**Background**

A hobby-electronics brand sells online to beginners, schools and makers. It needs a two-wheel robot car chassis: a small rolling platform, sold assembled, to which the owner adds a controller and sensors. Most returns in this class come from parcel damage, loose wheels and wiring that beginners can't sort out. The brand will also sell the drive units and wheels as spares, and wants control over their quality.

**Goals**

- Run straight from the box once cells are fitted. Later take a two-channel motor driver without soldering or cutting, and then turn on the spot.
- Carry 0.5 kg of equipment on the platform, at 0.5 m/s or more on a hard floor.
- Let owners fix boards and sensors without drilling, and add wheel-speed sensors.
- Let cells be changed without tools.
- Survive a wheel held by hand for a few seconds at full power: 0.2 N m at each wheel.
- Arrive working after a 1 m drop in its packaging.

**Constraints**

- 20,000 a year. This is a cheap product, and cost comes before finish.
- At most 240 mm long, 180 mm wide and 75 mm high, and 300 g without cells.
- Supply: four AA cells (IEC R6, up to 14.5 × 50.5 mm), 6 V, not included. Running power is about 2.6 W.
- Drive units and wheels must interchange with the common TT hobby type:
  - nominal reduction 48:1
  - output shaft 5.4 mm across, with flats 3.7 mm apart, 37 mm from tip to tip
  - body 18.6 mm thick
  - two M3 holes 17.5 mm apart, 20.5 mm from the shaft's axis
- Leave a panel opening of 13 × 9 mm for a KCD11 rocker switch.
- Dry indoor use on hard floors and short carpet.

**Design reasoning**

## What the car has to carry and push

The car weighs about 289 g, four alkaline cells 95 g and the payload 500 g: 884 g, or 8.7 N. With the payload on the centre line, each driven wheel carries at most 4.3 N. If carpet resists with a tenth of the weight, each wheel needs 8.7 × 0.1 × 33.5 / 2 = 15 N mm. The hard case is a held wheel, at 200 N mm.

## Standing, turning and staying upright

**1. Two driven wheels and two swivel casters.** Four driven wheels would add two 30 g gearmotors and two 30 g wheels in exchange for the casters, which weigh 61 g with their screws and spacers. That makes about 350 g, over the 300 g limit, and they scrub when turning. A fixed skid is cheaper but catches on carpet. A 25 mm roller trailing 14 mm behind its swivel follows the car.

**2. Wheels of 67 mm.** With 50 mm wheels, an estimated 175 rpm under load gives only 0.46 m/s. With 67 mm it is 0.61 m/s, and the wheels stay inside the 75 mm height.

**3. Tail caster bolted straight to the deck.** A level deck would need spacers of about 12 mm and longer screws. Without them it slopes 5.4° down to the tail. I accept the slope; owners must allow for it when they aim sensors.

**4. Cells behind the axle, in one flat row.** Their middle is 70 mm behind the axle, so they hold the tail down with 0.93 N × 70 mm = 65 N mm. Stacked in two layers they would use up the whole 75 mm of height. In one row the wheels remain the highest point. Counting no other ballast, a payload of 4.9 N outweighs the cells once its centre lies 65 / 4.9 = 13 mm ahead of the axle. A second caster therefore hangs under the nose on 14 mm spacers, with its roller 1.2 mm clear of the floor until the car tips.

## A platform that owners can build on

**5. Deck of 3 mm acrylic, laser-cut.** The same deck in 3 mm aluminium would add about 85 g and break the mass limit; thinner aluminium could still short the boards' solder joints. A moulded deck needs a large tool and fixes the hole pattern. With 5 N midway between motor tabs and tail caster, the moment is 5 × 96 / 4 = 120 N mm. The narrowest section there is 79 mm wide, so the stress is 120 / (79 × 3² / 6) = 1 MPa. Impact, not payload, is acrylic's danger.

**6. Outline and openings.** The body is 99 mm wide, 4.5 mm clear of each tyre. The nose widens to 148 mm, ahead of most of the tyres' width. There are 43 spare holes, two of them covered by the tail caster's plate, besides slots and vents, the switch opening, and a window over each inner shaft end for a speed sensor's disc.

**7. Gearmotors held by T-shaped tabs of the same sheet.** Formed metal brackets would need their own tool and more screws. Two tabs clamp each gearbox with two M3 × 30 screws. The tabs' heads lie on the deck and the gearbox lies under it, so the sheet is trapped. Ribs 0.7 mm high on the gearbox leave room for the upper nut.

## 48:1 inside the standard body

**8. Bought size 130 motor, own gearbox.** The motor is a commodity; the gearbox decides noise, fit and returns. A worm at 40 % efficiency would give 5.2 × 48 × 0.4 = 100 N mm from a stalled motor on alkaline cells. Four gear stages at 90 % each give 5.2 × 47.2 × 0.656 = 161 N mm. Either would move the car, but gears waste less of the cells' energy, so I use them.

**9. Two axes, 11 mm apart.** The stages are 8:26, 9:35, 14:22 and 8:19, or 47.2:1. The second gear runs loose on the output shaft and the crown and third gears share a 2 mm steel pin, which keeps the train inside 18.6 mm.

**10. Torque against strength.**

- Motor: 161 N mm stalled against 15 N mm needed. It pushes 161 / 33.5 = 4.8 N at the tyre, more than the 4.3 N on that wheel, so the tyre normally slips first.
- Output shaft, PA6: counted as a 3.7 mm tube with a 1.9 mm bore, 200 N mm gives 200 / 9.3 = 22 MPa in shear at the flats. The 4.3 N on the wheel, 18.4 mm further out, adds 4.3 × 18.4 / 4.6 = 17 MPa in bending. Together they make √(17² + 3 × 22²) = 42 MPa, close to moist PA6's yield of about 45 MPa, so the shaft must be tested at 200 N mm.
- Teeth: an estimated 33 MPa in the nylon output gear and 41 MPa at most in acetal, still to be tested.
- Caster: both axes turn freely, with only friction to overcome.

**11. Wheels pushed on the flats.** Four small ribs in the ABS hub each bite 0.08 mm into the shaft and take up moulding scatter. Their grip after creep is to be tested. A screw would add a part that can work loose. The hollow rubber tyre is stretched over the rim and sits between flanges.

## Wiring a beginner can change

**12. Three keyed plugs and a splitter.** The cells are in series. The holder and each motor have a two-pole plug, and a splitter taped under the deck joins them so that both wheels drive forward. To steer, the owner moves the plugs to a driver; they pass up through the switch opening. The three plugs look alike; labels to tell them apart aren't in the model yet. Forks on each gearbox grip the motor leads and take the pull off the solder tags.

## Making

- **Laser-cut acrylic:** deck and four tabs. Slots are 0.3 mm wider than the nominal sheet, as its thickness scatters.
- **Moulded ABS:** gearbox halves and rims, with draft on the deep walls.
- **Moulded acetal and PA6:** crown, second and third gears in acetal; motor pinion and output shaft in PA6. Slides form the shaft's journals, which may have no draft.
- **Moulded PP and TPU:** battery tray and caster roller in PP, motor strap in TPU.
- **Pressed natural rubber:** tyres, in a mould with four slides for the tread.
- **Stamped:** zinc-plated steel caster plate and fork; tinned brass terminal tags.
- **Cold-headed steel:** swivel rivet.
- **Coiled spring wire:** four nickel-plated contact springs.
- **Bought:** motors, gear pins, screws, nuts, balls, washers, spacers, tubular rivets, plugs, splitter, tape and leads.

## Assembly and service

1. Solder the leads to the motor and press on its pinion, with the shaft's far end backed up.
2. Into the gearbox base put pin, crown gear, motor, second gear, third gear and output shaft. Grease, close, drive two screws, hook on the strap and press in the leads.
3. Rivet each caster's swivel with its balls inside, then fit the roller and its axle.
4. Rivet springs and tags into the tray.
5. Drop the inner tab through the deck, offer up the gearmotor, add the outer tab and fit the upper screw first. An open spanner holds its nut. Tighten lightly.
6. Bolt on the tail caster, the nose caster with its four spacers, and the tray, feed the tray's leads through the deck and clip on their plug, stick on the splitter and plug in.
7. Stretch on the tyres and push on the wheels, backing up the inner shaft ends.

To take off a gearmotor, pull its wheel and its plug, then undo two screws.

## Check against the brief

The model still lacks the plugs' labels, the motor fuses and the wider support or marked loading area called for below, and still has the 47.2:1 gears.

- **Straight running from the box:** to be tested.
- **Two-channel driver without soldering; turning on the spot:** met for drivers with matching JST XH sockets close to the switch opening, as the plugs move over and the casters swing full circle; other drivers need adapter leads.
- **0.5 m/s:** 0.61 m/s estimated; to be tested with payload.
- **0.5 kg payload:** carried at rest anywhere along the deck's centre line. Centred at a tail corner, 40 mm outside the line from tyre to tail roller, it tips the car: 4.9 × 40 = 196 N mm against 2.8 × 48 + 0.93 × 27 = 160 N mm. So it does at a nose corner, 53 mm outside the line from tyre to nose roller: 4.9 × 53 = 260 N mm against 2.8 × 50 + 0.93 × 92 = 226 N mm. Both ends need wider support, or the buyer must accept a marked loading area. A payload far forward leans the car on the nose caster, whose roller then stands 32 mm ahead of the axle. The car's own 2.8 N, centred an estimated 24 mm behind the axle, and the cells hold the driven wheels down until the payload's centre is (2.8 × 56 + 0.93 × 102) / 4.9 = 51 mm ahead of that roller. That is 83 mm ahead of the axle, beyond the deck's edge at 76 mm. Whether the driven wheels then still grip is to be tested.
- **Boards and speed sensors:** openings provided; fit to be tested with common boards.
- **Cells without tools:** met, as they press in by hand, the outer two past springy lips. The bays, 14.6 × 54 mm, leave the largest cell 0.1 mm sideways, to be tried on moulded trays. There is no switch, so the holder's plug turns the car off.
- **Held wheel, 0.2 N m:** missed. Two stalled motors draw up to 3 A, which their windings stand only briefly. Before release, a resettable fuse that trips before the stalled motor overheats must go into one lead of each motor, where the owner's boards don't load it. Its rating has to be found on stalled motors: it must carry the 0.22 A of running and the surge of starting, yet trip at the 1.2 A of a stall on alkaline cells.
- **1 m drop:** to be tested. Acrylic can crack at the tabs, and a wheel at the loose end of its tolerances may pull off with an estimated 20 N. A 30 g wheel exerts that at 670 m/s², so the packaging, not designed yet, must hold the wheels on and cushion the deck.
- **Size:** met, 217 × 158 × 67 mm against 240 × 180 × 75 mm.
- **Mass:** to be weighed. The estimate is 289 g, of which the nose caster takes 34 g with its screws, nuts and spacers; the fuses come on top, and the limit is 300 g.
- **6 V, about 2.6 W:** 2 × 0.22 A × 6 V = 2.6 W; current to be tested.
- **Interchange:** shaft, body and holes met, drawn to the brief's sizes; the wheels' fit on other makes' shafts is to be tested. The reduction of 47.2:1 misses 48:1 by 1.7 %, so the car may drift if one side has another make of unit. Does the buyer take this as a nominal 48:1, or must one gear stage get new tooth numbers?
- **Switch opening:** met, 13 × 9 mm with clearance notches. A switch fitted there blocks the plugs' way up to a driver, so they then need another of the deck's openings.
- **Indoor floors:** short carpet to be tested.
- **20,000 a year, cheap:** the processes suit the volume; not costed.

design.py (build123d, millimetres) builds the pieces and their assembly, and ends with product, the parts list, where each made piece names the folder of its shop programs. Its other words: bodies: what moves as one, the first standing still; joins: how the copies of a body hold; joints: a tree, each at 0 in the pose drawn; flexible: thin and springy; couples: gears, screws, belts and cables; rolls: how it runs on the floor; cables: drawn only; order: each copy with the way it comes from, and how far; show: about six seconds of the product at work; set: formed after fitting; along: threaded on before the wire is fixed; carries: the load of its use; yearly: how many are made in a year; spec: the ratings, loads, sizes and flows of such a product; drives: what moves each axis; tools: tool points with their payload. Part 1 of 2:

FILE: design.py
"""Two-wheel robot car chassis: acrylic deck, two 48:1 gearmotors, two swivel casters and a holder for four AA cells."""

import copy
import math

from build123d import *

# Chassis coordinates: origin in the middle of the axle, x to the car's left, y to the tail, z square to the deck.

# Deck
SHEET = 3
DECK_HALF = 49.5
NOSE_Y, NOSE_R = -76.5, 190
NOSE_END_X = 42  # where the nose's arc runs into the wing
WING_KNEE = (66.3, -59)
WING_TIP = (74, -44.5)
TAIL_Y, TAIL_R, TAIL_CORNER = 134.5, 150, 8
ROUND_OPENING_Y, ROUND_OPENING_D = -48, 20
BUMPER_SLOT_W = 3
BUMPER_SLOT_Y, BUMPER_SLOT_L = -64.4, 62
WING_SLOT_AT, WING_SLOT_L, WING_SLOT_ANGLE = (49.7, -56.8), 32.5, 26
VENT_L, VENT_W, VENT_PITCH = 9.3, 5, 8
FRONT_VENTS_AT, REAR_VENTS_AT = (32.3, -44), (39, 85.5)
CROSS_X, CROSS_LONG, CROSS_SHORT = 21.4, (6.5, 22), (14.4, 7.3)  # windows for encoder discs and their light barriers
SWITCH_Y, SWITCH_OPENING, SWITCH_NOTCH = 28.4, (9, 13), (3, 15)  # for a KCD11 rocker switch
LEAD_HOLE_AT, LEAD_HOLE_D = (14, 31), 5
SPARE_HOLES = {  # diameter: places on the left half and on the centre line
    3.2: [(7, -73.3), (46, -65), (52.2, -62), (58.5, -58.8), (47, -51.4), (53.2, -48.4), (20, 116), (7, 128)],
    4: [(23.6, -59.3), (42, -35.4), (39.5, -28.4), (23.7, -22.3), (0, -15), (0, 0), (0, 15), (44.5, 40.4), (44.5, 46.6),
        (44.5, 57), (44.5, 71), (44.5, 119), (26.5, 127)],
    5.5: [(32.6, -16.5), (37.5, 61.5)],
}
M3_HOLE = 3.3

# Motor tabs
TAB_HEAD_W, TAB_HEAD_H = 15.5, 6
TAB_W, TAB_STEM = 10, 28
TAB_PLAY, TAB_HOLE = 0.3, 3.5  # both take up the scatter of the sheet's thickness

# Gearbox, to the TT gearmotor's sizes. Its coordinates: z along the output shaft, x towards the motor.
BOX_X = 38  # middle of each gearbox from the centre line
BOX_T, BOX_H = 18.6, 23
BOX_FRONT, BOX_REAR, BOX_CORNER = -11.3, 25.7, 5
BOX_WALL, BULKHEAD = 1.3, 1.5
DRAFT, BOSS_DRAFT = 0.6, 1
SHUT_OFF = 4  # slope of faces where one mould half shuts on the other
MOUNT_X, MOUNT_PITCH, MOUNT_BORE, MOUNT_BOSS_R = 20.5, 17.5, 3.3, 2.8
PAD_XS, PAD_W, PAD_H = (-3, 22), 2, 0.7  # the deck rests on these ribs, so that the upper nuts and a spanner have room under it
CLIP_X, CLIP_Y, CLIP_T, CLIP_W, CLIP_FLOOR, CLIP_TOP, CLIP_SLOT = 34.5, 8.3, 1.4, 4.2, 8.5, 11.2, 1.1  # a fork that grips each motor lead
LUG_X, LUG_W, LUG_T, LUG_HOLE = -13.8, 5, 2.8, 2.6
CRADLE_END, CRADLE_WALL, CRADLE_PLAY = 36.5, 1.1, 0.1
HOOK_X, HOOK_L, HOOK_W, HOOK_H = 30.2, 3.6, 4.6, 1.4
BOX_SCREW_X, BOX_SCREW_Y = 22.7, 5
BOX_SCREW_D, BOX_SCREW_L, BOX_SCREW_SINK, BOX_SCREW_SEAT_D, BOX_SCREW_PILOT = 2.2, 13, 2.6, 4.4, 1.7
PEGS, PEG_D, PEG_H, PEG_BOSS_R = [(-8.2, 8.4), (7, 9.3)], 1.5, 2, 1.8
SHAFT_D, SHAFT_FLATS, SHAFT_L, SHAFT_FLAT_L, SHAFT_CORE = 5.4, 3.7, 37, 8.4, 1.9  # TT output shaft
SHAFT_BORE, NOSE_SEAT = 5.55, 6.14
SHAFT_BOSS_R, SHAFT_RING_H = 3.7, 0.6
PIN_X, PIN_D, PIN_L, PIN_SEAT, PIN_BORE, PIN_FOOT, PIN_BOSS_R = 11, 2, 18, 2.03, 2.1, -8.2, 2
PIN_ROOM = 0.6  # over the pin's end, for the longest ISO 2338 pin
LEAD_IN = 0.3

# Gears, 47.2 to 1 in all
# Each has a module, teeth, shift, tip diameter, and the diameter at which its flanks run into the round root.
# With all play taken up the centres open by 0.21 (0.14 in the last stage), and the contact ratio stays over 1.15.
# A wheel blocked on a stiff 6 V takes 0.2 N m: the nylon output teeth then bear 33 MPa and the acetal ones 41 at most, two thirds of their yield or less.
PRESSURE_ANGLE, BACKLASH = 20, 0.08
MOTOR_PINION, CROWN_TEETH = (0.5, 8, 0.3, 5.25, 3.55), 26
CROWN_PINION, SECOND_WHEEL = (0.5, 9, 0.4, 5.8, 3.95), (0.5, 35, -0.4, 18.35, 16.45)
SECOND_PINION, THIRD_WHEEL = (0.6, 14, 0.25, 10, 7.7), (0.6, 22, 0.1, 14.65, 12.4)
THIRD_PINION, OUTPUT_WHEEL = (0.8, 8, 0.15, 8.3, 5.8), (0.8, 19, 0.12, 16.85, 14.25)
END_PLAY, CROWN_PLAY = 0.1, 0.05
CROWN_BACK, CROWN_WEB, CROWN_ROOT, CROWN_TIP, CROWN_HUB, CROWN_TOP = -4.4, 1, -2.75, -1.62, -1.5, 2.9  # heights along the pin
CROWN_TOOTH = [(6.1, 0.79, 0.33), (6.5, 1.15, 0.33), (6.95, 1.38, 0.25)]  # radius, and a tooth's width there at its root and tip
CROWN_RIM, CROWN_POST_R = (5.95, 7.05), 0.8
SECOND_BACK, SECOND_FACE, SECOND_TOP = -1, 2.8, 4.9
PILOT_D, PILOT_DEPTH = 7.7, 0.8  # the second gear's recess, which drops over the base's boss
THIRD_FACE, THIRD_HUB = 1.7, 0.2
OUTPUT_FACE, OUTPUT_DISH_R = 2.7, 5.2
PINION_FACE, PINION_L, PINION_HUB_D = 4, 7, 4.4
PINION_BORE, PINION_SLIP = 1.9, 2.02  # only the thick hub is pressed on; under the teeth the bore slips over the shaft

# Motor, size 130. Its coordinates: z along the shaft from the can's front, flats towards y.
CAN_D, CAN_FLATS, CAN_L, CAN_WALL = 20.1, 15.1, 20, 0.5
NOSE_BOSS_D, NOSE_BOSS_H = 6.1, 1.6
CAP_L, CAP_WALL, CAP_BOSS_D, CAP_BOSS_H = 5, 1.2, 9.8, 2.3
ROTOR_SHAFT_D, ROTOR_SHAFT_OUT, ROTOR_SHAFT_BACK = 2, 9.5, 28
KNURL_L, KNURL_DEPTH, KNURL_GROOVES = 3, 0.1, 8  # the knurl under the pinion's hub stands a little proud of the shaft; it is drawn as grooves
CORE_D, CORE_L, CORE_Z, POLE_W, POLE_SHOE, POLES = 12.8, 8, -9, 2, 1, 3
MAGNET_BORE, MAGNET_L, MAGNET_ARC = 13.5, 12, 90
COMMUTATOR_D, COMMUTATOR_Z, COMMUTATOR_L = 3.2, -23.6, 5.5
BRUSH_T, BRUSH_W, BRUSH_Z, BRUSH_TAG = 0.3, 2, -21.8, 8.4
STRAP_T, STRAP_W, STRAP_PAD_W, STRAP_BEND_R, STRAP_WINDOW, STRAP_WEB = 0.8, 11, 16.4, 2, 5, 3
STRAP_WAIST, STRAP_END_L = 8.5, 11
STRAP_FLARE = 4  # the strap hugs the end cap's corners, and its legs run straight from there to the hooks
STRAP_STRETCH = 0.8  # each leg is this much too short; it is drawn half sunk into the end cap and half into its hook

# Wheel. Its coordinates: z along the axle, outward.
TRACK, WHEEL_D, WHEEL_W = 133, 67, 25
WHEEL_TURN = 10
RIM_D, RIM_SEAT_D, RIM_FLANGE = 52, 48.8, 1.3
RIM_LIP_R, RIM_BORE_R, RIM_LEDGE_Z = 23.2, 22.2, 9.6
RIM_STEP_R, RIM_STEP = 24.6, 0.4
SPOKES, SPOKE_TIP_W, SPOKE_VALLEY, SPOKE_FILLET, SPOKE_T, SPOKE_TOP = 5, 4.2, 10, 3, 2.5, 12
SPOKE_BLEND = 0.7
DIMPLE_AT, DIMPLE_D = 14.5, 1.2
RIB_T, RIB_FOOT = 1.2, 3.5  # behind each spoke
DISH_R, DISH_FLOOR_R, DISH_Z, HUB_CAP_R, HUB_CAP_Z = 8.2, 6.8, 7.2, 3.6, 10
HUB_D, SOCKET_DEPTH, SOCKET_GRIP, HUB_CORE_D = 8.4, 7.5, 0.02, 3.4
CRUSH_RIB_R, CRUSH_RIB_PITCH, CRUSH_GRIP = 0.2, 2.4, 0.16  # two ribs on each flat of the socket hold the wheel, and take up the scatter of both mouldings
TREADS, TREAD_DEPTH = 24, 1
TYRE_WALL, TYRE_STRETCH = 1.8, 1.8  # the beads are 3.7 % under their seat
SHOULDER_R, SHOULDER_Z, TREAD_EDGE, SIDEWALL_R = 32.1, 9.6, (30.9, 11.6), 29.6
CHEVRON_L, CHEVRON_SLANT, SHOULDER_BLOCK_L, ROW_Z, ROW_ZIGZAG, GROOVE_W = 7, 3.6, 6.4, 6.2, 0.7, 1

# Battery holder for IEC R6 (AA) cells, 14.5 x 50.5. Its coordinates: y along the cells, underside on z = 0.
TRAY_Y, TRAY_L, TRAY_W, TRAY_H = 70, 58, 63.2, 15.3
TRAY_FLOOR, TRAY_END, TRAY_SIDE, TRAY_CORNER = 1.7, 2, 1.2, 4
CELL_D, BAY_PITCH = 14.5, 15.3
DIVIDER_T, DIVIDER_LOW, DIVIDER_HIGH, DIVIDER_KNEE, LINK_GAP = 0.7, 5, 10.5, 19.5, 2.8
LIP_FROM, LIP_TO, LIP_R, LIP_ARC, LIP_BLEND = 6.6, 24.8, 8.8, 34, 1.5  # the largest cell springs the lips aside by 0.5
LINK_SLOT, LINK_SLOT_X = (1.5, 7), 1.4  # through the end wall, beside the divider that a link crosses
RAMP_W, RAMP_H, RAMP_FOOT = 3, 0.9, 2.9  # leads the cell's nub onto its plus eyelet
LEDGE_W, LEDGE_H, LEDGE_PLAY = 1.2, 1.4, 0.05  # ledges clock the springs and tags on their eyelets
TRAY_SCREW_PITCH, TRAY_SCREW_HEAD, TRAY_SCREW_SINK, TRAY_SCREW_L = 37.8, 5.5, 6.3, 10  # ISO 7046 M3
EYELET_D, EYELET_WALL, EYELET_HEAD, EYELET_GRIP, EYELET_RING_D = 3, 0.3, 4.5, 2.5, 8.4  # DIN 7340 tubular rivet
TAG_T, TAG_L, TAG_ANGLE, TAG_RING_D, TAG_W, TAG_EYE = 0.5, 6.5, 33, 5.5, 3.5, 1.4
# The springs stand at their free length, as there are no cells; they press 6 N on the shortest cell and 8 N on the longest.
WIRE, COIL_BASE_R, COIL_TAPER, COIL_PITCH, COIL_HALF_TURNS, EYE_ARC = 0.6, 4.8, 0.3, 3.1, 8, 270
WIRE_BED = 0.1  # an eyelet clamps each spring's eye; its preload is drawn as the spring's foot sunk this far into the seat
LEAD_D = 1.3

# Plugs and their splitter, to the sizes of JST XH
SPLITTER_Y, SPLITTER_BOARD, SOCKET_PITCH, TAPE_T = 76, (28, 11, 1.2), 9, 1
SHROUD, PLUG_ENTERS = (7.4, 7, 5.8), 6.2
PLUG, PLUG_FLANGE, PLUG_KEY, PLUG_PLAY = (5.7, 7.5, 4.1), (7.3, 0.8, 4.8), 0.8, 0.1
CONTACT_PITCH, CONTACT_D, CONTACT_L, CONTACT_GRIP = 2.5, 0.7, 4, 0.04

# Caster, 1 inch. Its coordinates: z up the swivel axis from the deck's underside, trailing towards y.
SWIVEL_Y, CASTER_HOLES = 116.5, (29, 23)
NOSE_SWIVEL_Y, NOSE_SPACER = -45, (6, 3.2, 14)  # diameter, bore and length; they hold the nose roller 1.2 clear of the floor until the car tips
CASTER_T, PLATE_MARGIN = 1, 3.5
PLATE_DISH_D, PLATE_DISH_H, FORK_DISH_H = 7.5, 1.7, 1.4
BALL_D, BALLS, RACE_R, SWIVEL_PLAY = 2.5, 14, 6, 0.3
TRAIL, AXLE_DROP = 14, 21
FORK_FLAT, FORK_TOP_R, FORK_ROOT, FORK_BEND_R, FORK_LEAN, FORK_W, EAR_R = 9.3, 12.5, (-7.5, 9.5), 1, 15, 17, 4.8
EAR_ROOT = (0, 17.5)  # where the ear leaves the leg, along y
ROLLER_D, ROLLER_W, ROLLER_HUB_D, ROLLER_HUB_L, ROLLER_WALL = 25, 13, 9, 14.4, 2.5
AXLE_D, AXLE_WALL, AXLE_HEAD = 5, 0.5, 7.5  # DIN 7340 tubular rivet
KINGPIN_D, KINGPIN_SHANK, KINGPIN_HEAD, KINGPIN_PEEN, WASHER_D, WASHER_T = 5, 3.5, (8, 1.5), (5.2, 1), 10, 1
NUT_H, LOCK_NUT_H = 2.4, 4

# Sizes that follow
DECK_UNDER = BOX_H / 2 + PAD_H
DECK_TOP = DECK_UNDER + SHEET
BOX_FLOOR = BOX_T / 2 - BOX_WALL
STAGES = [(MOTOR_PINION[1], CROWN_TEETH), *[(a[1], b[1]) for a, b in ((CROWN_PINION, SECOND_WHEEL), (SECOND_PINION, THIRD_WHEEL), (THIRD_PINION, OUTPUT_WHEEL))]]
SHAFT_SEAT = END_PLAY - SECOND_BACK - PILOT_DEPTH  # top of the base's bearing boss
CRADLE_FLAT = CAN_FLATS / 2 + CRADLE_PLAY + CRADLE_WALL
STRAP_BACK = BOX_REAR + CAN_L + CAP_L
STRAP_ROOT = CRADLE_FLAT - (STRAP_BACK - CRADLE_END) * math.tan(math.radians(STRAP_FLARE))
TAB_XS = (BOX_X - (BOX_T + SHEET) / 2, BOX_X + (BOX_T + SHEET) / 2)
HUB_END = BOX_X + SHAFT_L / 2 - SOCKET_DEPTH - TRACK / 2
CELL_Z = TRAY_FLOOR + CELL_D / 2
BAY_XS = [(k - 1.5) * BAY_PITCH for k in range(4)]  # from the car's right to its left
TRAY_INSIDE = TRAY_L / 2 - TRAY_END
TAG_EYE_X = BAY_XS[3] - TAG_L * math.sin(math.radians(TAG_ANGLE))
TAG_EYE_Z = CELL_Z - TAG_L * math.cos(math.radians(TAG_ANGLE))
LINKS = [(0, 1), (1, -1), (2, 1)]  # bay and end wall of each spring that runs on to the next bay's eyelet
EYELETS = [(0, -1, TAG_T), *[(bay + 1, end, WIRE - WIRE_BED) for bay, end in LINKS], (3, -1, TAG_T + WIRE - WIRE_BED)]  # bay, end wall, what it clamps there
PLUS_CONTACTS = [(bay, end) for bay, end, _ in EYELETS[:-1]]
RAMP_Z = CELL_Z + RAMP_FOOT
SOCKET_XS = {"left": SOCKET_PITCH, "holder": 0, "right": -SOCKET_PITCH}
SOCKET_Z = -SPLITTER_BOARD[2] - SHROUD[2] / 2
EYE_R = (EYELET_D + 0.1 + WIRE) / 2
BALL_Z = -CASTER_T - BALL_D / 2
FORK_DISH_D = 2 * (RACE_R + BALL_D / 2 * math.tan(math.radians(22.5))) + 0.05
FORK_TOP = -CASTER_T - BALL_D + FORK_DISH_H
WASHER_Z = FORK_TOP - FORK_DISH_H - CASTER_T - SWIVEL_PLAY - WASHER_T
LEAN = math.radians(FORK_LEAN)
LEG_L = (FORK_FLAT + FORK_BEND_R * math.cos(LEAN) - (FORK_BEND_R + CASTER_T) * (1 - math.cos(LEAN)) - FORK_W / 2 + CASTER_T) / math.sin(LEAN)
EAR_TOP = FORK_TOP - CASTER_T - FORK_BEND_R - (2 * FORK_BEND_R + CASTER_T) * math.sin(LEAN) - LEG_L * math.cos(LEAN)
# The tail caster is bolted straight to the deck, without spacers, so the deck rakes down towards the tail.
ROLLER_Y, ROLLER_Z = SWIVEL_Y + TRAIL, DECK_UNDER - AXLE_DROP
RAKE = math.degrees(math.asin((WHEEL_D - ROLLER_D) / 2 / math.hypot(ROLLER_Y, ROLLER_Z)) + math.atan2(ROLLER_Z, ROLLER_Y))

UP = (Align.CENTER, Align.CENTER, Align.MIN)
DOWN = (Align.CENTER, Align.CENTER, Align.MAX)


def slope(height, degrees=DRAFT):
    return height * math.tan(math.radians(degrees))


def polar(radius, degrees):
    return radius * math.cos(math.radians(degrees)), radius * math.sin(math.radians(degrees))


def both_sides(places):
    return sorted({(side * x, y) for x, y in places for side in (1, -1)})


def waisted_bore(waist, length):
    """A moulded bore that two tapered pins form, which meet on z = 0."""
    with BuildPart() as bore:
        Cone(waist / 2, waist / 2 + slope(length / 2), length / 2, align=UP)
        mirror(about=Plane.XY)
    return bore.part


# ---------------------------------------------------------------- deck and tabs

def make_deck():
    with BuildPart() as deck:
        with BuildSketch() as outline:
            with BuildLine():
                nose = RadiusArc((0, NOSE_Y), (NOSE_END_X, NOSE_Y + NOSE_R - math.sqrt(NOSE_R**2 - NOSE_END_X**2)), -NOSE_R)
                wing = TangentArc(nose @ 1, WING_KNEE, tangent=nose % 1)
                TangentArc(WING_KNEE, WING_TIP, tangent=wing % 1)
                corner = (DECK_HALF, TAIL_Y - TAIL_R + math.sqrt(TAIL_R**2 - DECK_HALF**2))
                Polyline(WING_TIP, (DECK_HALF, WING_TIP[1]), corner)
                RadiusArc(corner, (0, TAIL_Y), -TAIL_R)
                mirror(about=Plane.YZ)
            make_face()
            fillet(outline.vertices().filter_by_position(Axis.Y, corner[1] - 1, corner[1] + 1), TAIL_CORNER)
            fillet([v for v in outline.vertices() if abs(v.X) > WING_TIP[0] - 1], 1)
        extrude(amount=SHEET)
        with BuildSketch():  # openings of the left half, mirrored
            with Locations(Location(WING_SLOT_AT, WING_SLOT_ANGLE)):
                SlotOverall(WING_SLOT_L, BUMPER_SLOT_W)
            with Locations(FRONT_VENTS_AT), GridLocations(VENT_PITCH, 0, 3, 1):
                Rectangle(VENT_W, VENT_L)
            with Locations(REAR_VENTS_AT), GridLocations(0, VENT_PITCH, 1, 3):
                Rectangle(VENT_L, VENT_W)
            with Locations((CROSS_X, 0)):
                Rectangle(*CROSS_LONG)
                Rectangle(*CROSS_SHORT)
            with Locations(*[(x, MOUNT_X) for x in TAB_XS]):  # slot for the inner tab, notch for the outer
                Rectangle(SHEET + TAB_PLAY, TAB_W + TAB_PLAY)
            mirror(about=Plane.YZ)
            with Locations((0, BUMPER_SLOT_Y)):
                SlotOverall(BUMPER_SLOT_L, BUMPER_SLOT_W)
            with Locations((0, SWITCH_Y)):
                Rectangle(*SWITCH_OPENING)
                Rectangle(*SWITCH_NOTCH)
        extrude(amount=SHEET, mode=Mode.SUBTRACT)
        with Locations((0, ROUND_OPENING_Y)):
            Hole(ROUND_OPENING_D / 2)
        for diameter, places in SPARE_HOLES.items():
            with Locations(*both_sides(places)):
                Hole(diameter / 2)
        with Locations(*both_sides([LEAD_HOLE_AT])):
            Hole(LEAD_HOLE_D / 2)
        with Locations((0, TRAY_Y)), GridLocations(TRAY_SCREW_PITCH, 0, 2, 1):
            Hole(M3_HOLE / 2)
        with Locations((0, SWIVEL_Y), (0, NOSE_SWIVEL_Y)), GridLocations(*CASTER_HOLES, 2, 2):
            Hole(M3_HOLE / 2)
    return deck.part


def make_motor_tab():
    """The origin lies between the two screw holes."""
    with BuildPart() as tab:
        with BuildSketch() as outline:
            with Locations((0, DECK_TOP)):
                Rectangle(TAB_HEAD_W, TAB_HEAD_H, align=(Align.CENTER, Align.MIN))
                Rectangle(TAB_W, TAB_STEM, align=(Align.CENTER, Align.MAX))
            fillet(outline.vertices().group_by(Axis.Y)[0], 1.5)
            fillet(outline.vertices().group_by(Axis.Y)[-1], 0.5)
        extrude(amount=SHEET)
        with GridLocations(0, MOUNT_PITCH, 1, 2):
            Hole(TAB_HOLE / 2)
    return tab.part


# ---------------------------------------------------------------- gearbox

def box_outline(inset, rear):
    with BuildSketch() as outline:
        with Locations((BOX_FRONT + inset, 0)):
            Rectangle(rear - BOX_FRONT - inset, BOX_H - 2 * inset, align=(Align.MIN, Align.CENTER))
        fillet(outline.vertices().group_by(Axis.X)[0], BOX_CORNER - inset)
    return outline.sketch


def can_section(grow=0):
    with BuildSketch() as section:
        Circle(CAN_D / 2 + grow)
        Rectangle(2 * CAN_D, CAN_FLATS + 2 * grow, mode=Mode.INTERSECT)
    return section.sketch


def cradle_block(grow, start, lean):
    """Half of the motor's section, grown, from start to the cradle's sloping end."""
    with BuildPart() as block:
        extrude(Plane.YZ * can_section(grow), amount=CRADLE_END + 1)
        with BuildSketch(Plane.XZ):
            Polygon((start - slope(CRADLE_FLAT, lean), 0), (CRADLE_END, 0), (CRADLE_END - slope(CRADLE_FLAT + 1, SHUT_OFF), CRADLE_FLAT + 1),
                    (start + slope(1, lean), CRADLE_FLAT + 1), align=None)
        extrude(amount=CAN_D, both=True, mode=Mode.INTERSECT)
    return block.part


def housing_half():
    """What base and cover share. The parting face lies on z = 0."""
    pegs = [(x, side * y) for x, y in PEGS for side in (1, -1)]
    with BuildPart() as half:
        extrude(box_outline(0, BOX_REAR), amount=BOX_T / 2, taper=DRAFT)
        fillet(half.edges().group_by(Axis.Z)[-1].filter_by(lambda e: e.center().X < BOX_REAR - 1), 0.7)
        add(cradle_block(CRADLE_PLAY + CRADLE_WALL, BOX_REAR - 1, 0))
        with BuildSketch():
            with Locations(*[(x, 0) for x in PAD_XS]):
                Rectangle(PAD_W, BOX_H + 2 * PAD_H)
        extrude(amount=BOX_FLOOR, taper=DRAFT)
        extrude(box_outline(BOX_WALL, BOX_REAR - BULKHEAD), amount=BOX_FLOOR, taper=DRAFT, mode=Mode.SUBTRACT)
        with Locations(*[(x, y, 0) for x, y in pegs]):
            Cone(PEG_BOSS_R, PEG_BOSS_R + slope(BOX_FLOOR, BOSS_DRAFT), BOX_FLOOR, align=UP)
        with Locations((BOX_SCREW_X, 0)), GridLocations(0, 2 * BOX_SCREW_Y, 1, 2):
            Cone(BOX_SCREW_SEAT_D / 2 + 0.1, BOX_SCREW_SEAT_D / 2 + 0.75, BOX_FLOOR, align=UP)
        with BuildSketch() as corner:  # boss of each mounting hole, run into the corner
            with Locations((MOUNT_X - MOUNT_BOSS_R, MOUNT_PITCH / 2 - MOUNT_BOSS_R)):
                Rectangle(BOX_REAR - 1 - MOUNT_X + MOUNT_BOSS_R, BOX_H / 2 - 0.5 - MOUNT_PITCH / 2 + MOUNT_BOSS_R, align=Align.MIN)
            fillet(corner.vertices().group_by(Axis.X)[0].sort_by(Axis.Y)[0], MOUNT_BOSS_R)
        boss = extrude(amount=BOX_FLOOR, taper=-BOSS_DRAFT)
        mirror(boss, about=Plane.XZ)
        add(cradle_block(CRADLE_PLAY, BOX_REAR, DRAFT), mode=Mode.SUBTRACT)
        with Locations((BOX_REAR, 0, 0)):  # seat of the motor's front boss
            Cylinder(NOSE_SEAT / 2, 2 * BULKHEAD + 2, rotation=(0, 90, 0), mode=Mode.SUBTRACT)
        with BuildSketch() as lug:
            with Locations((LUG_X - LUG_W / 2, 0)):
                Rectangle(BOX_FRONT + 0.5 - LUG_X + LUG_W / 2, LUG_W, align=(Align.MIN, Align.CENTER))
            fillet(lug.vertices().group_by(Axis.X)[0], 1)
            with Locations((LUG_X, 0)):
                Circle(LUG_HOLE / 2, mode=Mode.SUBTRACT)
        extrude(amount=LUG_T / 2)
        with BuildSketch(Plane.XZ):  # hook for the strap, with a ramp behind
            Polygon((HOOK_X, CRADLE_FLAT), (HOOK_X + HOOK_L, CRADLE_FLAT), (HOOK_X + 1.2, CRADLE_FLAT + HOOK_H), (HOOK_X, CRADLE_FLAT + HOOK_H), align=None)
        extrude(amount=HOOK_W / 2, both=True)
        with Locations((MOUNT_X, 0)), GridLocations(0, MOUNT_PITCH, 1, 2):
            Cone(MOUNT_BORE / 2 + slope(BOX_T / 2), MOUNT_BORE / 2, BOX_T / 2, align=UP, mode=Mode.SUBTRACT)
    return half.part


def lead_in(diameter):
    """The chamfer of a bore whose mouth lies on z = 0 and looks down."""
    with BuildPart() as mouth:
        Cone(diameter / 2 + LEAD_IN, diameter / 2, LEAD_IN, align=UP)
    return mouth.part


def make_gearbox_base():
    pin_seat, bore_l, clip_foot = CROWN_PLAY - CROWN_BACK, BOX_T / 2 - SHAFT_SEAT - LEAD_IN, CRADLE_FLAT / 2 - 0.5
    with BuildPart() as clips:
        with BuildSketch(Plane.XY.offset(clip_foot)):
            with Locations((CLIP_X, CLIP_Y)):
                Rectangle(CLIP_T, CLIP_W)
        extrude(amount=CLIP_TOP - clip_foot, taper=DRAFT)
        with BuildSketch(Plane.YZ):
            side = [(CLIP_SLOT / 2, CLIP_FLOOR), (CLIP_SLOT / 2, CLIP_TOP - 2 * LEAD_IN), (CLIP_SLOT / 2 + LEAD_IN, CLIP_TOP)]
            Polygon(*[(CLIP_Y + y, z) for y, z in side], *[(CLIP_Y - y, z) for y, z in side[::-1]], align=None)
        extrude(amount=CRADLE_END, mode=Mode.SUBTRACT)
        mirror(about=Plane.XZ)
        add(cradle_block(CRADLE_PLAY + CRADLE_WALL / 2, BOX_REAR, 0), mode=Mode.SUBTRACT)
    with BuildPart() as base:
        add(housing_half())
        add(clips.part)
        with Locations((0, 0, SHAFT_SEAT)):  # bearing boss, which centres the second gear until the shaft is in
            Cone(SHAFT_BOSS_R, SHAFT_BOSS_R + slope(BOX_FLOOR - SHAFT_SEAT), BOX_FLOOR - SHAFT_SEAT, align=UP)
            add(lead_in(SHAFT_BORE), mode=Mode.SUBTRACT)
            with Locations((0, 0, LEAD_IN)):
                Cone(SHAFT_BORE / 2, SHAFT_BORE / 2 + slope(bore_l), bore_l, align=UP, mode=Mode.SUBTRACT)
        with Locations((PIN_X, 0, pin_seat)):
            Cone(PIN_BOSS_R, PIN_BOSS_R + slope(BOX_FLOOR - pin_seat, BOSS_DRAFT), BOX_FLOOR - pin_seat, align=UP)
            Cylinder(PIN_SEAT / 2, -PIN_FOOT - pin_seat, align=UP, mode=Mode.SUBTRACT)
            add(lead_in(PIN_SEAT), mode=Mode.SUBTRACT)
            with Locations((CROWN_RIM[1] - CROWN_POST_R, 0)):  # backs the crown gear under the motor's pinion, so that it can't tilt out of mesh
                Cone(CROWN_POST_R, CROWN_POST_R + slope(BOX_FLOOR - pin_seat, BOSS_DRAFT), BOX_FLOOR - pin_seat, align=UP)
        with Locations(*[(x, side * y) for x, y in PEGS for side in (1, -1)]):
            Cylinder(PEG_D / 2, PEG_H, align=DOWN)
        chamfer(base.edges().group_by(Axis.Z)[0], 0.3)
        with Locations((BOX_SCREW_X, 0)), GridLocations(0, 2 * BOX_SCREW_Y, 1, 2):
            Cone(BOX_SCREW_PILOT / 2 + slope(BOX_FLOOR / 2), BOX_SCREW_PILOT / 2 - slope(BOX_FLOOR / 2), BOX_FLOOR - 0.5, align=UP, mode=Mode.SUBTRACT)
    return base.part


def make_gearbox_cover():
    pin_end, screw_seat = PIN_FOOT + PIN_L + PIN_ROOM, BOX_T / 2 - BOX_SCREW_SINK
    with BuildPart() as cover:
        add(housing_half())
        with Locations((0, 0, BOX_T / 2)):
            Cylinder(SHAFT_BOSS_R + 0.25, SHAFT_RING_H, align=UP)
            with Locations((PIN_X, 0)):  # locating boss, which holds the pin's far end
                Cylinder(PIN_BOSS_R, 2, align=UP)
        fillet(cover.edges().group_by(Axis.Z)[-1], 0.5)
        Hole(SHAFT_BORE / 2)
        with Locations((0, 0, BOX_FLOOR)):
            add(lead_in(SHAFT_BORE), mode=Mode.SUBTRACT)
        with Locations((PIN_X, 0, BOX_FLOOR)):
            Cylinder(PIN_SEAT / 2, pin_end - BOX_FLOOR, align=UP, mode=Mode.SUBTRACT)
            add(lead_in(PIN_SEAT), mode=Mode.SUBTRACT)
        with Locations(*[(x, side * y) for x, y in PEGS for side in (1, -1)]):
            Cone(PEG_D / 2 + 0.07, PEG_D / 2 + 0.07 - slope(BOX_FLOOR), BOX_FLOOR, align=UP, mode=Mode.SUBTRACT)
        with Locations((BOX_SCREW_X, 0, screw_seat)), GridLocations(0, 2 * BOX_SCREW_Y, 1, 2):
            Cylinder(BOX_SCREW_SEAT_D / 2, BOX_SCREW_SINK, align=UP, mode=Mode.SUBTRACT)
            Cone(BOX_SCREW_D / 2 + 0.1 + slope(screw_seat), BOX_SCREW_D / 2 + 0.1, screw_seat, align=DOWN, mode=Mode.SUBTRACT)
    return cover.part


def gear_outline(module, teeth, shift, tip_d, foot_d):
    """Involute teeth with fully rounded roots, the first on x; each flank is the arc through three points of its involute."""
    pitch_r, angle, pitch = module * teeth / 2, math.radians(PRESSURE_ANGLE), 360 / teeth
    base_r, tip_r, foot_r = pitch_r * math.cos(angle), tip_d / 2, foot_d / 2
    thickness = module * (math.pi / 2 + 2 * shift * math.tan(angle)) - BACKLASH / 2
    start_r = max(base_r, foot_r)

    def half(radius):
        roll = math.acos(min(base_r / radius, 1))
        return math.degrees(thickness / (2 * pitch_r) + math.tan(angle) - angle - math.tan(roll) + roll)

    with BuildSketch() as outline:
        with BuildLine():
            for middle in [k * pitch for k in range(teeth)]:
                for side in (-1, 1):
                    flank = ThreePointArc(*[polar(r, middle + side * half(r)) for r in (tip_r, (tip_r + 2 * start_r) / 3, start_r)])
                    if foot_r < base_r:
                        flank = Line(*[polar(r, middle + side * half(r)) for r in (base_r, foot_r)])
                ThreePointArc(*[polar(tip_r, middle + side * half(tip_r)) for side in (-1, 0, 1)])
                TangentArc(flank @ 1, polar(foot_r, middle + pitch - half(foot_r)), tangent=flank % 1)
        make_face()
    return outline.sketch


def pinion_teeth(gear, foot, top):
    """A pinion from foot to top, with the ends of its teeth chamfered for the wheel that drops into mesh."""
    tip_r = gear[3] / 2
    with BuildPart() as teeth:
        extrude(Pos(0, 0, foot) * gear_outline(*gear), amount=top - foot, dir=(0, 0, 1))
        with BuildSketch(Plane.XZ):
            Polygon((tip_r - 2 * LEAD_IN, top), (tip_r + 2 * LEAD_IN, top - 2 * LEAD_IN), (tip_r + 2 * LEAD_IN, top), align=None)
        revolve(axis=Axis.Z, mode=Mode.SUBTRACT)
    return teeth.part


def make_motor_pinion():
    with BuildPart() as pinion:
        extrude(gear_outline(*MOTOR_PINION), amount=-PINION_FACE, dir=(0, 0, 1))
        with Locations((0, 0, -PINION_FACE)):
            Cylinder(PINION_HUB_D / 2, PINION_L - PINION_FACE, align=DOWN)
        Hole(PINION_BORE / 2)
        Hole(PINION_SLIP / 2, PINION_FACE)
        with Locations((0, 0, -PINION_L)):
            add(lead_in(PINION_BORE), mode=Mode.SUBTRACT)
    return pinion.part


def make_crown_gear():
    with BuildPart() as tooth:
        for radius, root, tip in CROWN_TOOTH:
            with BuildSketch(Plane.YZ.offset(radius)):
                Polygon((-root / 2, CROWN_ROOT), (root / 2, CROWN_ROOT), (tip / 2, CROWN_TIP), (-tip / 2, CROWN_TIP), align=None)
        loft(ruled=True)
    hub_r = CROWN_PINION[3] / 2 + 0.1
    with BuildPart() as crown:
        with BuildSketch(Plane.XZ):
            Polygon((0, CROWN_BACK), (CROWN_RIM[1], CROWN_BACK), (CROWN_RIM[1], CROWN_ROOT), (CROWN_RIM[0], CROWN_ROOT),
                    (CROWN_RIM[0] - 0.2, CROWN_BACK + CROWN_WEB), (hub_r + 0.1, CROWN_BACK + CROWN_WEB), (hub_r, CROWN_HUB), (0, CROWN_HUB), align=None)
        revolve(axis=Axis.Z)
        with PolarLocations(0, CROWN_TEETH):
            add(tooth.part)
        add(pinion_teeth(CROWN_PINION, CROWN_HUB, CROWN_TOP))
        Hole(PIN_BORE / 2)
        with Locations((0, 0, CROWN_BACK)):
            add(lead_in(PIN_BORE), mode=Mode.SUBTRACT)
    return crown.part


def make_second_gear():
    height = SECOND_TOP - SECOND_BACK
    with BuildPart() as gear:
        extrude(gear_outline(*SECOND_WHEEL), amount=SECOND_FACE, dir=(0, 0, 1))
        add(pinion_teeth(SECOND_PINION, SECOND_FACE, height))
        Hole(SHAFT_BORE / 2)
        Cylinder(PILOT_D / 2, PILOT_DEPTH, align=UP, mode=Mode.SUBTRACT)
        add(lead_in(PILOT_D), mode=Mode.SUBTRACT)
        with Locations(Location((0, 0, height), (180, 0, 0))):
            add(lead_in(SHAFT_BORE), mode=Mode.SUBTRACT)
    return gear.part


def make_third_gear():
    height = BOX_FLOOR - CROWN_TOP - 2 * END_PLAY
    with BuildPart() as gear:
        extrude(gear_outline(*THIRD_WHEEL), amount=THIRD_FACE, dir=(0, 0, 1))
        add(pinion_teeth(THIRD_PINION, THIRD_FACE, height - THIRD_HUB))
        Cylinder(PIN_BOSS_R, height, align=UP)
        Hole(PIN_BORE / 2)
        add(lead_in(PIN_BORE), mode=Mode.SUBTRACT)
    return gear.part


def make_output_shaft():
    back = SECOND_TOP + END_PLAY
    with BuildPart() as shaft:
        Cylinder(SHAFT_D / 2, SHAFT_L)
        with Locations(*[(0, side * SHAFT_FLATS, end * SHAFT_L / 2) for side in (1, -1) for end in (1, -1)]):
            Box(SHAFT_D, SHAFT_FLATS, 2 * SHAFT_FLAT_L, mode=Mode.SUBTRACT)
        chamfer(shaft.edges().group_by(Axis.Z)[0] + shaft.edges().group_by(Axis.Z)[-1], LEAD_IN)
        extrude(Pos(0, 0, back) * gear_outline(*OUTPUT_WHEEL), amount=OUTPUT_FACE, dir=(0, 0, 1))
        with Locations((0, 0, back + OUTPUT_FACE)):
            Cylinder(OUTPUT_DISH_R, 0.6, align=DOWN, mode=Mode.SUBTRACT)
        with Locations((0, 0, back)):  # thrust collar
            Cylinder(SHAFT_BOSS_R, BOX_FLOOR - END_PLAY - back, align=UP)
        add(waisted_bore(SHAFT_CORE - 2 * slope(SHAFT_L / 2), SHAFT_L), mode=Mode.SUBTRACT)
    return shaft.part


def make_motor_strap():
    """The inside of its middle lies on z = 0, and the legs stand up."""
    hook = STRAP_BACK - HOOK_X - STRAP_STRETCH
    length, root = hook + STRAP_WEB, STRAP_ROOT
    flat, tip = root - STRAP_BEND_R, root + slope(length, STRAP_FLARE)
    with BuildPart() as strap:
        with BuildSketch(Plane.XZ) as section:
            Polygon((0, 0), (root, 0), (tip, length), (tip + STRAP_T, length), (root + STRAP_T, -STRAP_T), (0, -STRAP_T), align=None)
            for z, radius in ((0, STRAP_BEND_R), (-STRAP_T, STRAP_BEND_R + STRAP_T)):
                fillet([v for v in section.vertices() if abs(v.Y - z) < 0.01 and v.X > root - 0.01], radius)
        extrude(amount=STRAP_W / 2, both=True)
        fillet(strap.faces().sort_by(Axis.Z)[-1].edges().filter_by(Axis.X), 2)
        mirror(about=Plane.YZ)
        with BuildSketch(Plane.YZ):  # the legs' waists, and windows for the hooks
            end = length - STRAP_END_L
            Polygon((STRAP_WAIST / 2, -1), (STRAP_W / 2, -1), (STRAP_W / 2, end), (STRAP_WAIST / 2, end - 2), align=None)
            mirror(about=Plane.YZ)
            with Locations((0, hook)):
                Rectangle(STRAP_WINDOW, STRAP_WINDOW, align=(Align.CENTER, Align.MAX))
        extrude(amount=CAN_D, both=True, mode=Mode.SUBTRACT)
        with BuildSketch() as pad:  # the middle swells round the motor's rear boss
            side = [(flat - 0.1, STRAP_WAIST / 2), (flat / 2, STRAP_PAD_W / 2), (-flat / 2, STRAP_PAD_W / 2), (0.1 - flat, STRAP_WAIST / 2)]
            Polygon(*side, *[(-x, -y) for x, y in side], align=None)
            fillet([v for v in pad.vertices() if abs(v.Y) > STRAP_W / 2 + 1], 4)
        extrude(amount=-STRAP_T)
        Hole(CAP_BOSS_D / 2 + 0.2)
    return strap.part


# ---------------------------------------------------------------- motor, bought as a unit

def make_motor_can():
    with BuildPart() as can:
        extrude(can_section(), amount=-CAN_L)
        fillet(can.edges().group_by(Axis.Z)[-1], 0.8)
        extrude(Pos(0, 0, -CAN_WALL) * can_section(-CAN_WALL), amount=-CAN_L, mode=Mode.SUBTRACT)
        Cylinder(NOSE_BOSS_D / 2, NOSE_BOSS_H, align=UP)
        with Locations((0, 0, NOSE_BOSS_H - CAN_WALL)):
            Cylinder(NOSE_BOSS_D / 2 - CAN_WALL, NOSE_BOSS_H, align=DOWN, mode=Mode.SUBTRACT)
        Hole(ROTOR_SHAFT_D / 2 + 0.4)
    return can.part


def make_motor_bush():
    with BuildPart() as bush:
        with Locations((0, 0, NOSE_BOSS_H - CAN_WALL)):
            Cylinder(NOSE_BOSS_D / 2 - CAN_WALL, NOSE_BOSS_H + 0.4, align=DOWN)
        Hole(ROTOR_SHAFT_D / 2 + 0.02)
    return bush.part


def make_motor_magnet():
    with BuildPart() as magnet:
        with BuildSketch(Plane.XZ):
            with Locations((MAGNET_BORE / 2, CORE_Z)):
                Rectangle((CAN_D - MAGNET_BORE) / 2 - CAN_WALL, MAGNET_L, align=(Align.MIN, Align.CENTER))
        revolve(axis=Axis.Z, revolution_arc=MAGNET_ARC / 2)
        mirror(about=Plane.XZ)
    return magnet.part


def make_motor_end_cap():
    with BuildPart() as cap:
        extrude(Pos(0, 0, -CAN_L) * can_section(), amount=-CAP_L)
        fillet(cap.edges().group_by(Axis.Z)[0], 1.5)
        extrude(Pos(0, 0, -CAN_L) * can_section(-CAN_WALL), amount=1.5)  # spigot in the can
        extrude(Pos(0, 0, CAP_WALL - CAN_L - CAP_L) * can_section(-CAN_WALL - CAP_WALL), amount=CAN_L, mode=Mode.SUBTRACT)
        with Locations((0, 0, -CAN_L - CAP_L)):
            Cylinder(CAP_BOSS_D / 2, CAP_BOSS_H, align=DOWN)
        Hole(ROTOR_SHAFT_D / 2 + 0.02, ROTOR_SHAFT_BACK)
        with Locations((0, CAN_FLATS / 2, BRUSH_Z)), GridLocations(COMMUTATOR_D + BRUSH_T, 0, 2, 1):
            Box(BRUSH_T, 4, BRUSH_W, mode=Mode.SUBTRACT)
        with Locations((0, 0, -CAN_L - 1)), GridLocations(CAN_D, 0, 2, 1):  # notches for the can's tabs
            Box(1.6, 2.5, CAP_L, align=DOWN, mode=Mode.SUBTRACT)
    return cap.part


def make_motor_brush():
    """A leaf on the commutator, bent over outside the cap as a solder tag."""
    with BuildPart() as brush:
        with Locations((COMMUTATOR_D / 2, CAN_FLATS / 2 + BRUSH_T)):
            Box(BRUSH_T, CAN_FLATS / 2 + 2, BRUSH_W, align=(Align.MIN, Align.MAX, Align.CENTER))
            Box(BRUSH_TAG - COMMUTATOR_D / 2, BRUSH_T, BRUSH_W, align=(Align.MIN, Align.MAX, Align.CENTER))
        with Locations(Location((BRUSH_TAG - 1, CAN_FLATS / 2, 0), (90, 0, 0))):
            Cylinder(0.5, 2, mode=Mode.SUBTRACT)
    return brush.part


def make_motor_rotor():
    with BuildPart() as rotor:
        with BuildSketch(Plane.XY.offset(CORE_Z)):  # laminated core
            Circle(CORE_D / 2)
            Circle(CORE_D / 2 - POLE_SHOE, mode=Mode.SUBTRACT)
            with PolarLocations(CORE_D / 2, POLES, 180 / POLES):
                Rectangle(4, 1.6, mode=Mode.SUBTRACT)
            with PolarLocations(0, POLES):
                Rectangle(CORE_D / 2 - POLE_SHOE / 2, POLE_W, align=(Align.MIN, Align.CENTER))
            Circle(ROTOR_SHAFT_D - 0.2)
        extrude(amount=CORE_L / 2, both=True)
        with Locations((0, 0, ROTOR_SHAFT_OUT)):
            Cylinder(ROTOR_SHAFT_D / 2, ROTOR_SHAFT_OUT + ROTOR_SHAFT_BACK, align=DOWN)
        chamfer(rotor.edges().group_by(Axis.Z)[-1], 0.3)
        with BuildSketch(Plane.XY.offset(ROTOR_SHAFT_OUT - PINION_FACE)):  # straight knurl
            with PolarLocations(ROTOR_SHAFT_D / 2 + KNURL_DEPTH, KNURL_GROOVES):
                RegularPolygon(2 * KNURL_DEPTH, 4)
        extrude(amount=-KNURL_L, mode=Mode.SUBTRACT)
        with Locations((0, 0, -CAN_WALL - 0.5)):  # thrust washer
            Cylinder(ROTOR_SHAFT_D, 0.6, align=DOWN)
    return rotor.part


def make_motor_coil():
    with BuildPart() as coil:
        with BuildSketch(Plane.YZ.offset(ROTOR_SHAFT_D - 0.1)):
            with Locations((0, CORE_Z)):
                RectangleRounded(POLE_W + 3.6, CORE_L + 4, 2.2)
                Rectangle(POLE_W, CORE_L, mode=Mode.SUBTRACT)
        extrude(amount=2.6)
    return coil.part


def make_motor_commutator():
    with BuildPart() as commutator:
        with Locations((0, 0, COMMUTATOR_Z)):
            Cylinder(COMMUTATOR_D / 2, COMMUTATOR_L, align=UP)
            with PolarLocations(COMMUTATOR_D / 2, POLES):  # gaps between the bars
                Box(0.5, 0.3, COMMUTATOR_L, align=UP, mode=Mode.SUBTRACT)
        with Locations((0, 0, COMMUTATOR_Z + COMMUTATOR_L)):  # risers and varistor ring
            Cylinder(COMMUTATOR_D + 1, 1, align=UP)
        Hole(ROTOR_SHAFT_D / 2, ROTOR_SHAFT_BACK)
    return commutator.part


# ---------------------------------------------------------------- wheel

def make_rim():
    face, flange_r, seat_r = WHEEL_W / 2, RIM_D / 2, RIM_SEAT_D / 2
    knee, fall = SPOKE_VALLEY + 2, (SPOKE_TOP - RIM_LEDGE_Z - 0.3) / (RIM_BORE_R - SPOKE_VALLEY - 2)
    with BuildPart() as spider:
        with BuildSketch(Plane.XZ) as dome:
            Polygon((0, 0), (flange_r, 0), (flange_r, SPOKE_TOP - fall * (flange_r - knee)), (knee, SPOKE_TOP), (0, SPOKE_TOP), align=None)
            fillet(dome.vertices().group_by(Axis.Y)[-1].sort_by(Axis.X)[-1], SPOKE_VALLEY)
        revolve(axis=Axis.Z)
        with BuildSketch() as star:
            tip = math.degrees(math.asin(SPOKE_TIP_W / 2 / RIM_LIP_R))
            Polygon(*[polar(r, 360 * k / SPOKES + a) for k in range(SPOKES) for r, a in ((RIM_LIP_R, -tip), (RIM_LIP_R, tip), (SPOKE_VALLEY, 180 / SPOKES))], align=None)
            fillet([v for v in star.vertices() if math.hypot(v.X, v.Y) < SPOKE_VALLEY + 1], SPOKE_FILLET)
        extrude(amount=face, mode=Mode.INTERSECT)
        flanks = [f for f in spider.faces() if abs(f.normal_at().Z) < 0.01 and math.hypot(f.center().X, f.center().Y) < RIM_BORE_R]
        fillet([e for f in flanks for e in f.edges() if e.center().Z > RIM_LEDGE_Z], SPOKE_BLEND)
        with BuildSketch(Plane.XZ):  # the web's back, and its run into the barrel
            Polygon((DISH_R, face), (RIM_BORE_R - 1.6, face), (RIM_BORE_R + 0.4, RIM_LEDGE_Z - 0.3),
                    (RIM_BORE_R + 0.4, RIM_LEDGE_Z - SPOKE_T), (knee, SPOKE_TOP - SPOKE_T), (DISH_R, SPOKE_TOP - SPOKE_T), align=None)
        revolve(axis=Axis.Z, mode=Mode.INTERSECT)
        with Locations((0, 0, SPOKE_TOP)), PolarLocations(DIMPLE_AT, SPOKES):
            Cylinder(DIMPLE_D / 2, 1, align=DOWN, mode=Mode.SUBTRACT)
    with BuildPart() as rib:
        with BuildSketch(Plane.XZ):
            Polygon((DISH_FLOOR_R + 1, DISH_Z - SPOKE_T + 0.3), (RIM_LIP_R, RIB_FOOT), (RIM_LIP_R, RIM_LEDGE_Z - 1.5), (SPOKE_VALLEY + 2, SPOKE_TOP - 1.5), (DISH_R + 1, SPOKE_TOP - 1.5), align=None)
        extrude(amount=RIB_T / 2 + 0.1, both=True)
        with BuildSketch(Plane.YZ):
            Polygon((-RIB_T / 2 + slope(face), 0), (RIB_T / 2 - slope(face), 0), (RIB_T / 2, face), (-RIB_T / 2, face), align=None)
        extrude(amount=RIM_D, mode=Mode.INTERSECT)
    with BuildPart() as rim:
        with BuildSketch(Plane.XZ) as barrel:
            Polygon((RIM_LIP_R, -face), (flange_r, -face), (flange_r, RIM_FLANGE - 0.1 - face), (seat_r, RIM_FLANGE + 0.1 - face),
                    (seat_r, face - RIM_FLANGE - 0.1), (flange_r, face - RIM_FLANGE + 0.1), (flange_r, face), (RIM_STEP_R + RIM_STEP / 2, face),
                    (RIM_STEP_R, face - RIM_STEP), (RIM_LIP_R + 0.3, face - RIM_STEP), (RIM_LIP_R, RIM_LEDGE_Z), (RIM_BORE_R, RIM_LEDGE_Z), align=None)
            fillet([v for v in barrel.vertices() if abs(v.Y) > face - RIM_STEP - 0.1 and abs(v.X - RIM_STEP_R) > RIM_STEP], 0.5)
        revolve(axis=Axis.Z)
        with BuildSketch(Plane.XZ) as hub:  # dish, hub cap and hub tube
            back = DISH_Z - SPOKE_T
            Polygon((0, HUB_CAP_Z), (HUB_CAP_R - 0.2, HUB_CAP_Z), (HUB_CAP_R, DISH_Z), (DISH_FLOOR_R, DISH_Z), (DISH_R, SPOKE_TOP), (DISH_R + 1.8, SPOKE_TOP),
                    (DISH_R + 1.8, SPOKE_TOP - SPOKE_T), (DISH_FLOOR_R + 1.6, back), (HUB_D / 2 + slope(back - HUB_END), back), (HUB_D / 2, HUB_END), (0, HUB_END), align=None)
            fillet([v for v in hub.vertices() if abs(v.Y - HUB_CAP_Z) < 0.1 and 1 < v.X < HUB_CAP_R], 0.8)
        revolve(axis=Axis.Z)
        add(spider.part)
        with PolarLocations(0, SPOKES):
            add(rib.part)
        with BuildSketch(Plane.XY.offset(HUB_END)):  # socket for the TT output shaft
            Circle((SHAFT_D - SOCKET_GRIP) / 2)
            Rectangle(SHAFT_D, SHAFT_FLATS - SOCKET_GRIP, mode=Mode.INTERSECT)
        extrude(amount=SOCKET_DEPTH, mode=Mode.SUBTRACT)
        chamfer(rim.faces().sort_by(Axis.Z)[0].inner_wires()[0].edges(), 0.4)
        with Locations((0, 0, HUB_END + 0.5)), GridLocations(CRUSH_RIB_PITCH, SHAFT_FLATS - CRUSH_GRIP + 2 * CRUSH_RIB_R, 2, 2):
            Cone(CRUSH_RIB_R / 2, CRUSH_RIB_R, 1, align=UP)
            with Locations((0, 0, 1)):
                Cylinder(CRUSH_RIB_R, SOCKET_DEPTH - 1.5, align=UP)
        with Locations((0, 0, HUB_END + SOCKET_DEPTH)):  # cored out behind the socket
            depth = HUB_CAP_Z - 1.8 - HUB_END - SOCKET_DEPTH
            Cone(HUB_CORE_D / 2, HUB_CORE_D / 2 - slope(depth), depth, align=UP, mode=Mode.SUBTRACT)
    return rim.part

def make_tyre():
    face, crown_r, bead_r = WHEEL_W / 2, WHEEL_D / 2, (RIM_SEAT_D - TYRE_STRETCH) / 2
    with BuildPart() as tread:  # one pitch: a chevron block and a shoulder block on each side
        with BuildSketch(Plane.XZ):
            with BuildLine():
                crown = TangentArc((crown_r, 0), (SHOULDER_R, SHOULDER_Z), tangent=(0, 1))
                TangentArc(crown @ 1, TREAD_EDGE, tangent=crown % 1)
                Polyline(TREAD_EDGE, (SIDEWALL_R - 0.3, TREAD_EDGE[1] + 0.1), (SHOULDER_R - 1.8, SHOULDER_Z - 0.5), (crown_r - 1.7, 0), (crown_r, 0))
            make_face()
        revolve(axis=Axis.Z)
        with BuildSketch(Plane.YZ):
            inner, outer = ROW_Z - GROOVE_W / 2, ROW_Z + GROOVE_W / 2
            Polygon((-CHEVRON_L / 2, GROOVE_W / 2), (CHEVRON_L / 2, GROOVE_W / 2), (CHEVRON_SLANT + CHEVRON_L / 2, inner + ROW_ZIGZAG),
                    (CHEVRON_SLANT - CHEVRON_L / 2, inner - ROW_ZIGZAG), align=None)
            Polygon((CHEVRON_SLANT - SHOULDER_BLOCK_L / 2, outer - ROW_ZIGZAG), (CHEVRON_SLANT + SHOULDER_BLOCK_L / 2, outer + ROW_ZIGZAG),
                    (CHEVRON_SLANT + SHOULDER_BLOCK_L / 2, face), (CHEVRON_SLANT - SHOULDER_BLOCK_L / 2, face), align=None)
        extrude(amount=WHEEL_D, mode=Mode.INTERSECT)
        mirror(about=Plane.XY)
    with BuildPart() as tyre:
        with BuildSketch(Plane.XZ):  # hollow carcass; the beads sit behind the rim's flanges
            with BuildLine():
                root_r, shoulder = crown_r - TREAD_DEPTH, (SHOULDER_R - TREAD_DEPTH - 0.5, TREAD_EDGE[1] + 0.3)
                lining = (SHOULDER_R - TREAD_DEPTH - TYRE_WALL + 0.2, SHOULDER_Z - 1.5)
                bead = face - RIM_FLANGE - 0.1
                ThreePointArc(shoulder, (root_r, 0), (shoulder[0], -shoulder[1]))
                ThreePointArc(lining, (root_r - TYRE_WALL, 0), (lining[0], -lining[1]))
                for side in (1, -1):
                    Polyline(*[(r, side * z) for r, z in (shoulder, (SIDEWALL_R, face), (RIM_D / 2 + 0.5, face), (RIM_D / 2, face - 0.5), (RIM_D / 2, bead + 0.2),
                                                          (bead_r, bead), (bead_r, bead - 2), (RIM_D / 2 + 2, SHOULDER_Z - 0.2), lining)])
            make_face()
        revolve(axis=Axis.Z)
        with PolarLocations(0, TREADS):
            add(tread.part)
    return copy.deepcopy(tyre.part)  # gives each patterned block faces of its own


# ---------------------------------------------------------------- battery holder

def lip_centres():
    """The centres of a lip's curve and of its round end, as (x, z)."""
    centre = Vector(TRAY_W / 2 - TRAY_SIDE - LIP_R, CELL_Z)
    return centre, centre + Vector(polar(LIP_R + TRAY_SIDE / 2, LIP_ARC))


def lip_windows():
    """The room under the four lips, open through the floor so that the mould can form them"""
    centre, end = lip_centres()
    with BuildPart() as windows:
        with BuildSketch(Plane.XZ):
            with BuildLine():
                arc = CenterArc(centre, LIP_R, 0, LIP_ARC)
                tip = CenterArc(end, TRAY_SIDE / 2, 180 + LIP_ARC, -LIP_ARC) @ 1
                Polyline(tip, (tip.X - slope(tip.Y, SHUT_OFF), 0), (centre.X + LIP_R + slope(CELL_Z), 0), arc @ 0)
            make_face()
        extrude(amount=-TRAY_L / 2)
        extrude(lip_outline(), amount=TRAY_W, dir=(1, 0, 0), mode=Mode.INTERSECT)
        mirror(about=Plane.XZ)
        mirror(about=Plane.YZ)
    return windows.part


def lip_outline():
    """One lip from the side, blended into the finger notch."""
    below, above, foot = slope(CELL_Z, SHUT_OFF), slope(TRAY_H - CELL_Z, SHUT_OFF), LIP_FROM - LIP_BLEND - 0.5
    with BuildSketch(Plane.YZ) as outline:
        Polygon((foot - below, 0), (LIP_TO + below, 0), (LIP_TO - above, TRAY_H), (LIP_FROM + above, TRAY_H), (LIP_FROM, CELL_Z), (foot, CELL_Z), align=None)
        fillet([v for v in outline.vertices() if v.Y > CELL_Z - 0.1 and v.X > LIP_FROM - 0.1], LIP_BLEND)
    return outline.sketch


def wall_y(z):
    """The inside of the rear wall at a height."""
    return TRAY_INSIDE + slope(z - CELL_Z)


def along_walls(places):
    """Locations that take what is drawn on the rear wall to each (x, end wall)."""
    return [Location((x, 0, 0), 90 - 90 * end) for x, end in places]


def ramp_windows():
    """The room under the four ramps, open through the floor like that under the lips"""
    with BuildPart() as window:
        for z in (0, RAMP_Z):
            flare, front = slope(RAMP_Z - z, SHUT_OFF), TRAY_INSIDE - RAMP_H
            with BuildSketch(Plane.XY.offset(z)):
                with Locations((0, front - flare)):
                    Rectangle(RAMP_W + 2 * flare, wall_y(RAMP_Z) + slope(RAMP_Z - z) - front + flare, align=(Align.CENTER, Align.MIN))
        loft()
    with BuildPart() as windows:
        with Locations(*along_walls([(BAY_XS[bay], end) for bay, end in PLUS_CONTACTS])):
            add(window.part)
    return windows.part


def ledge(top):
    """A rib that stands on the floor against the rear wall."""
    with BuildPart() as rib:
        with BuildSketch(Plane.XY.offset(TRAY_FLOOR)):
            with Locations((0, TRAY_INSIDE)):
                Rectangle(LEDGE_W, 2 * LEDGE_H)
        extrude(amount=top - TRAY_FLOOR, taper=DRAFT)
    return rib.part


def end_wall(end, bay_x, z=CELL_Z, outside=True):
    """A plane on an end wall of the tray, looking in."""
    return Plane((bay_x, end * (TRAY_L / 2 if outside else TRAY_INSIDE), z), x_dir=(-1, 0, 0), z_dir=(0, -end, 0))
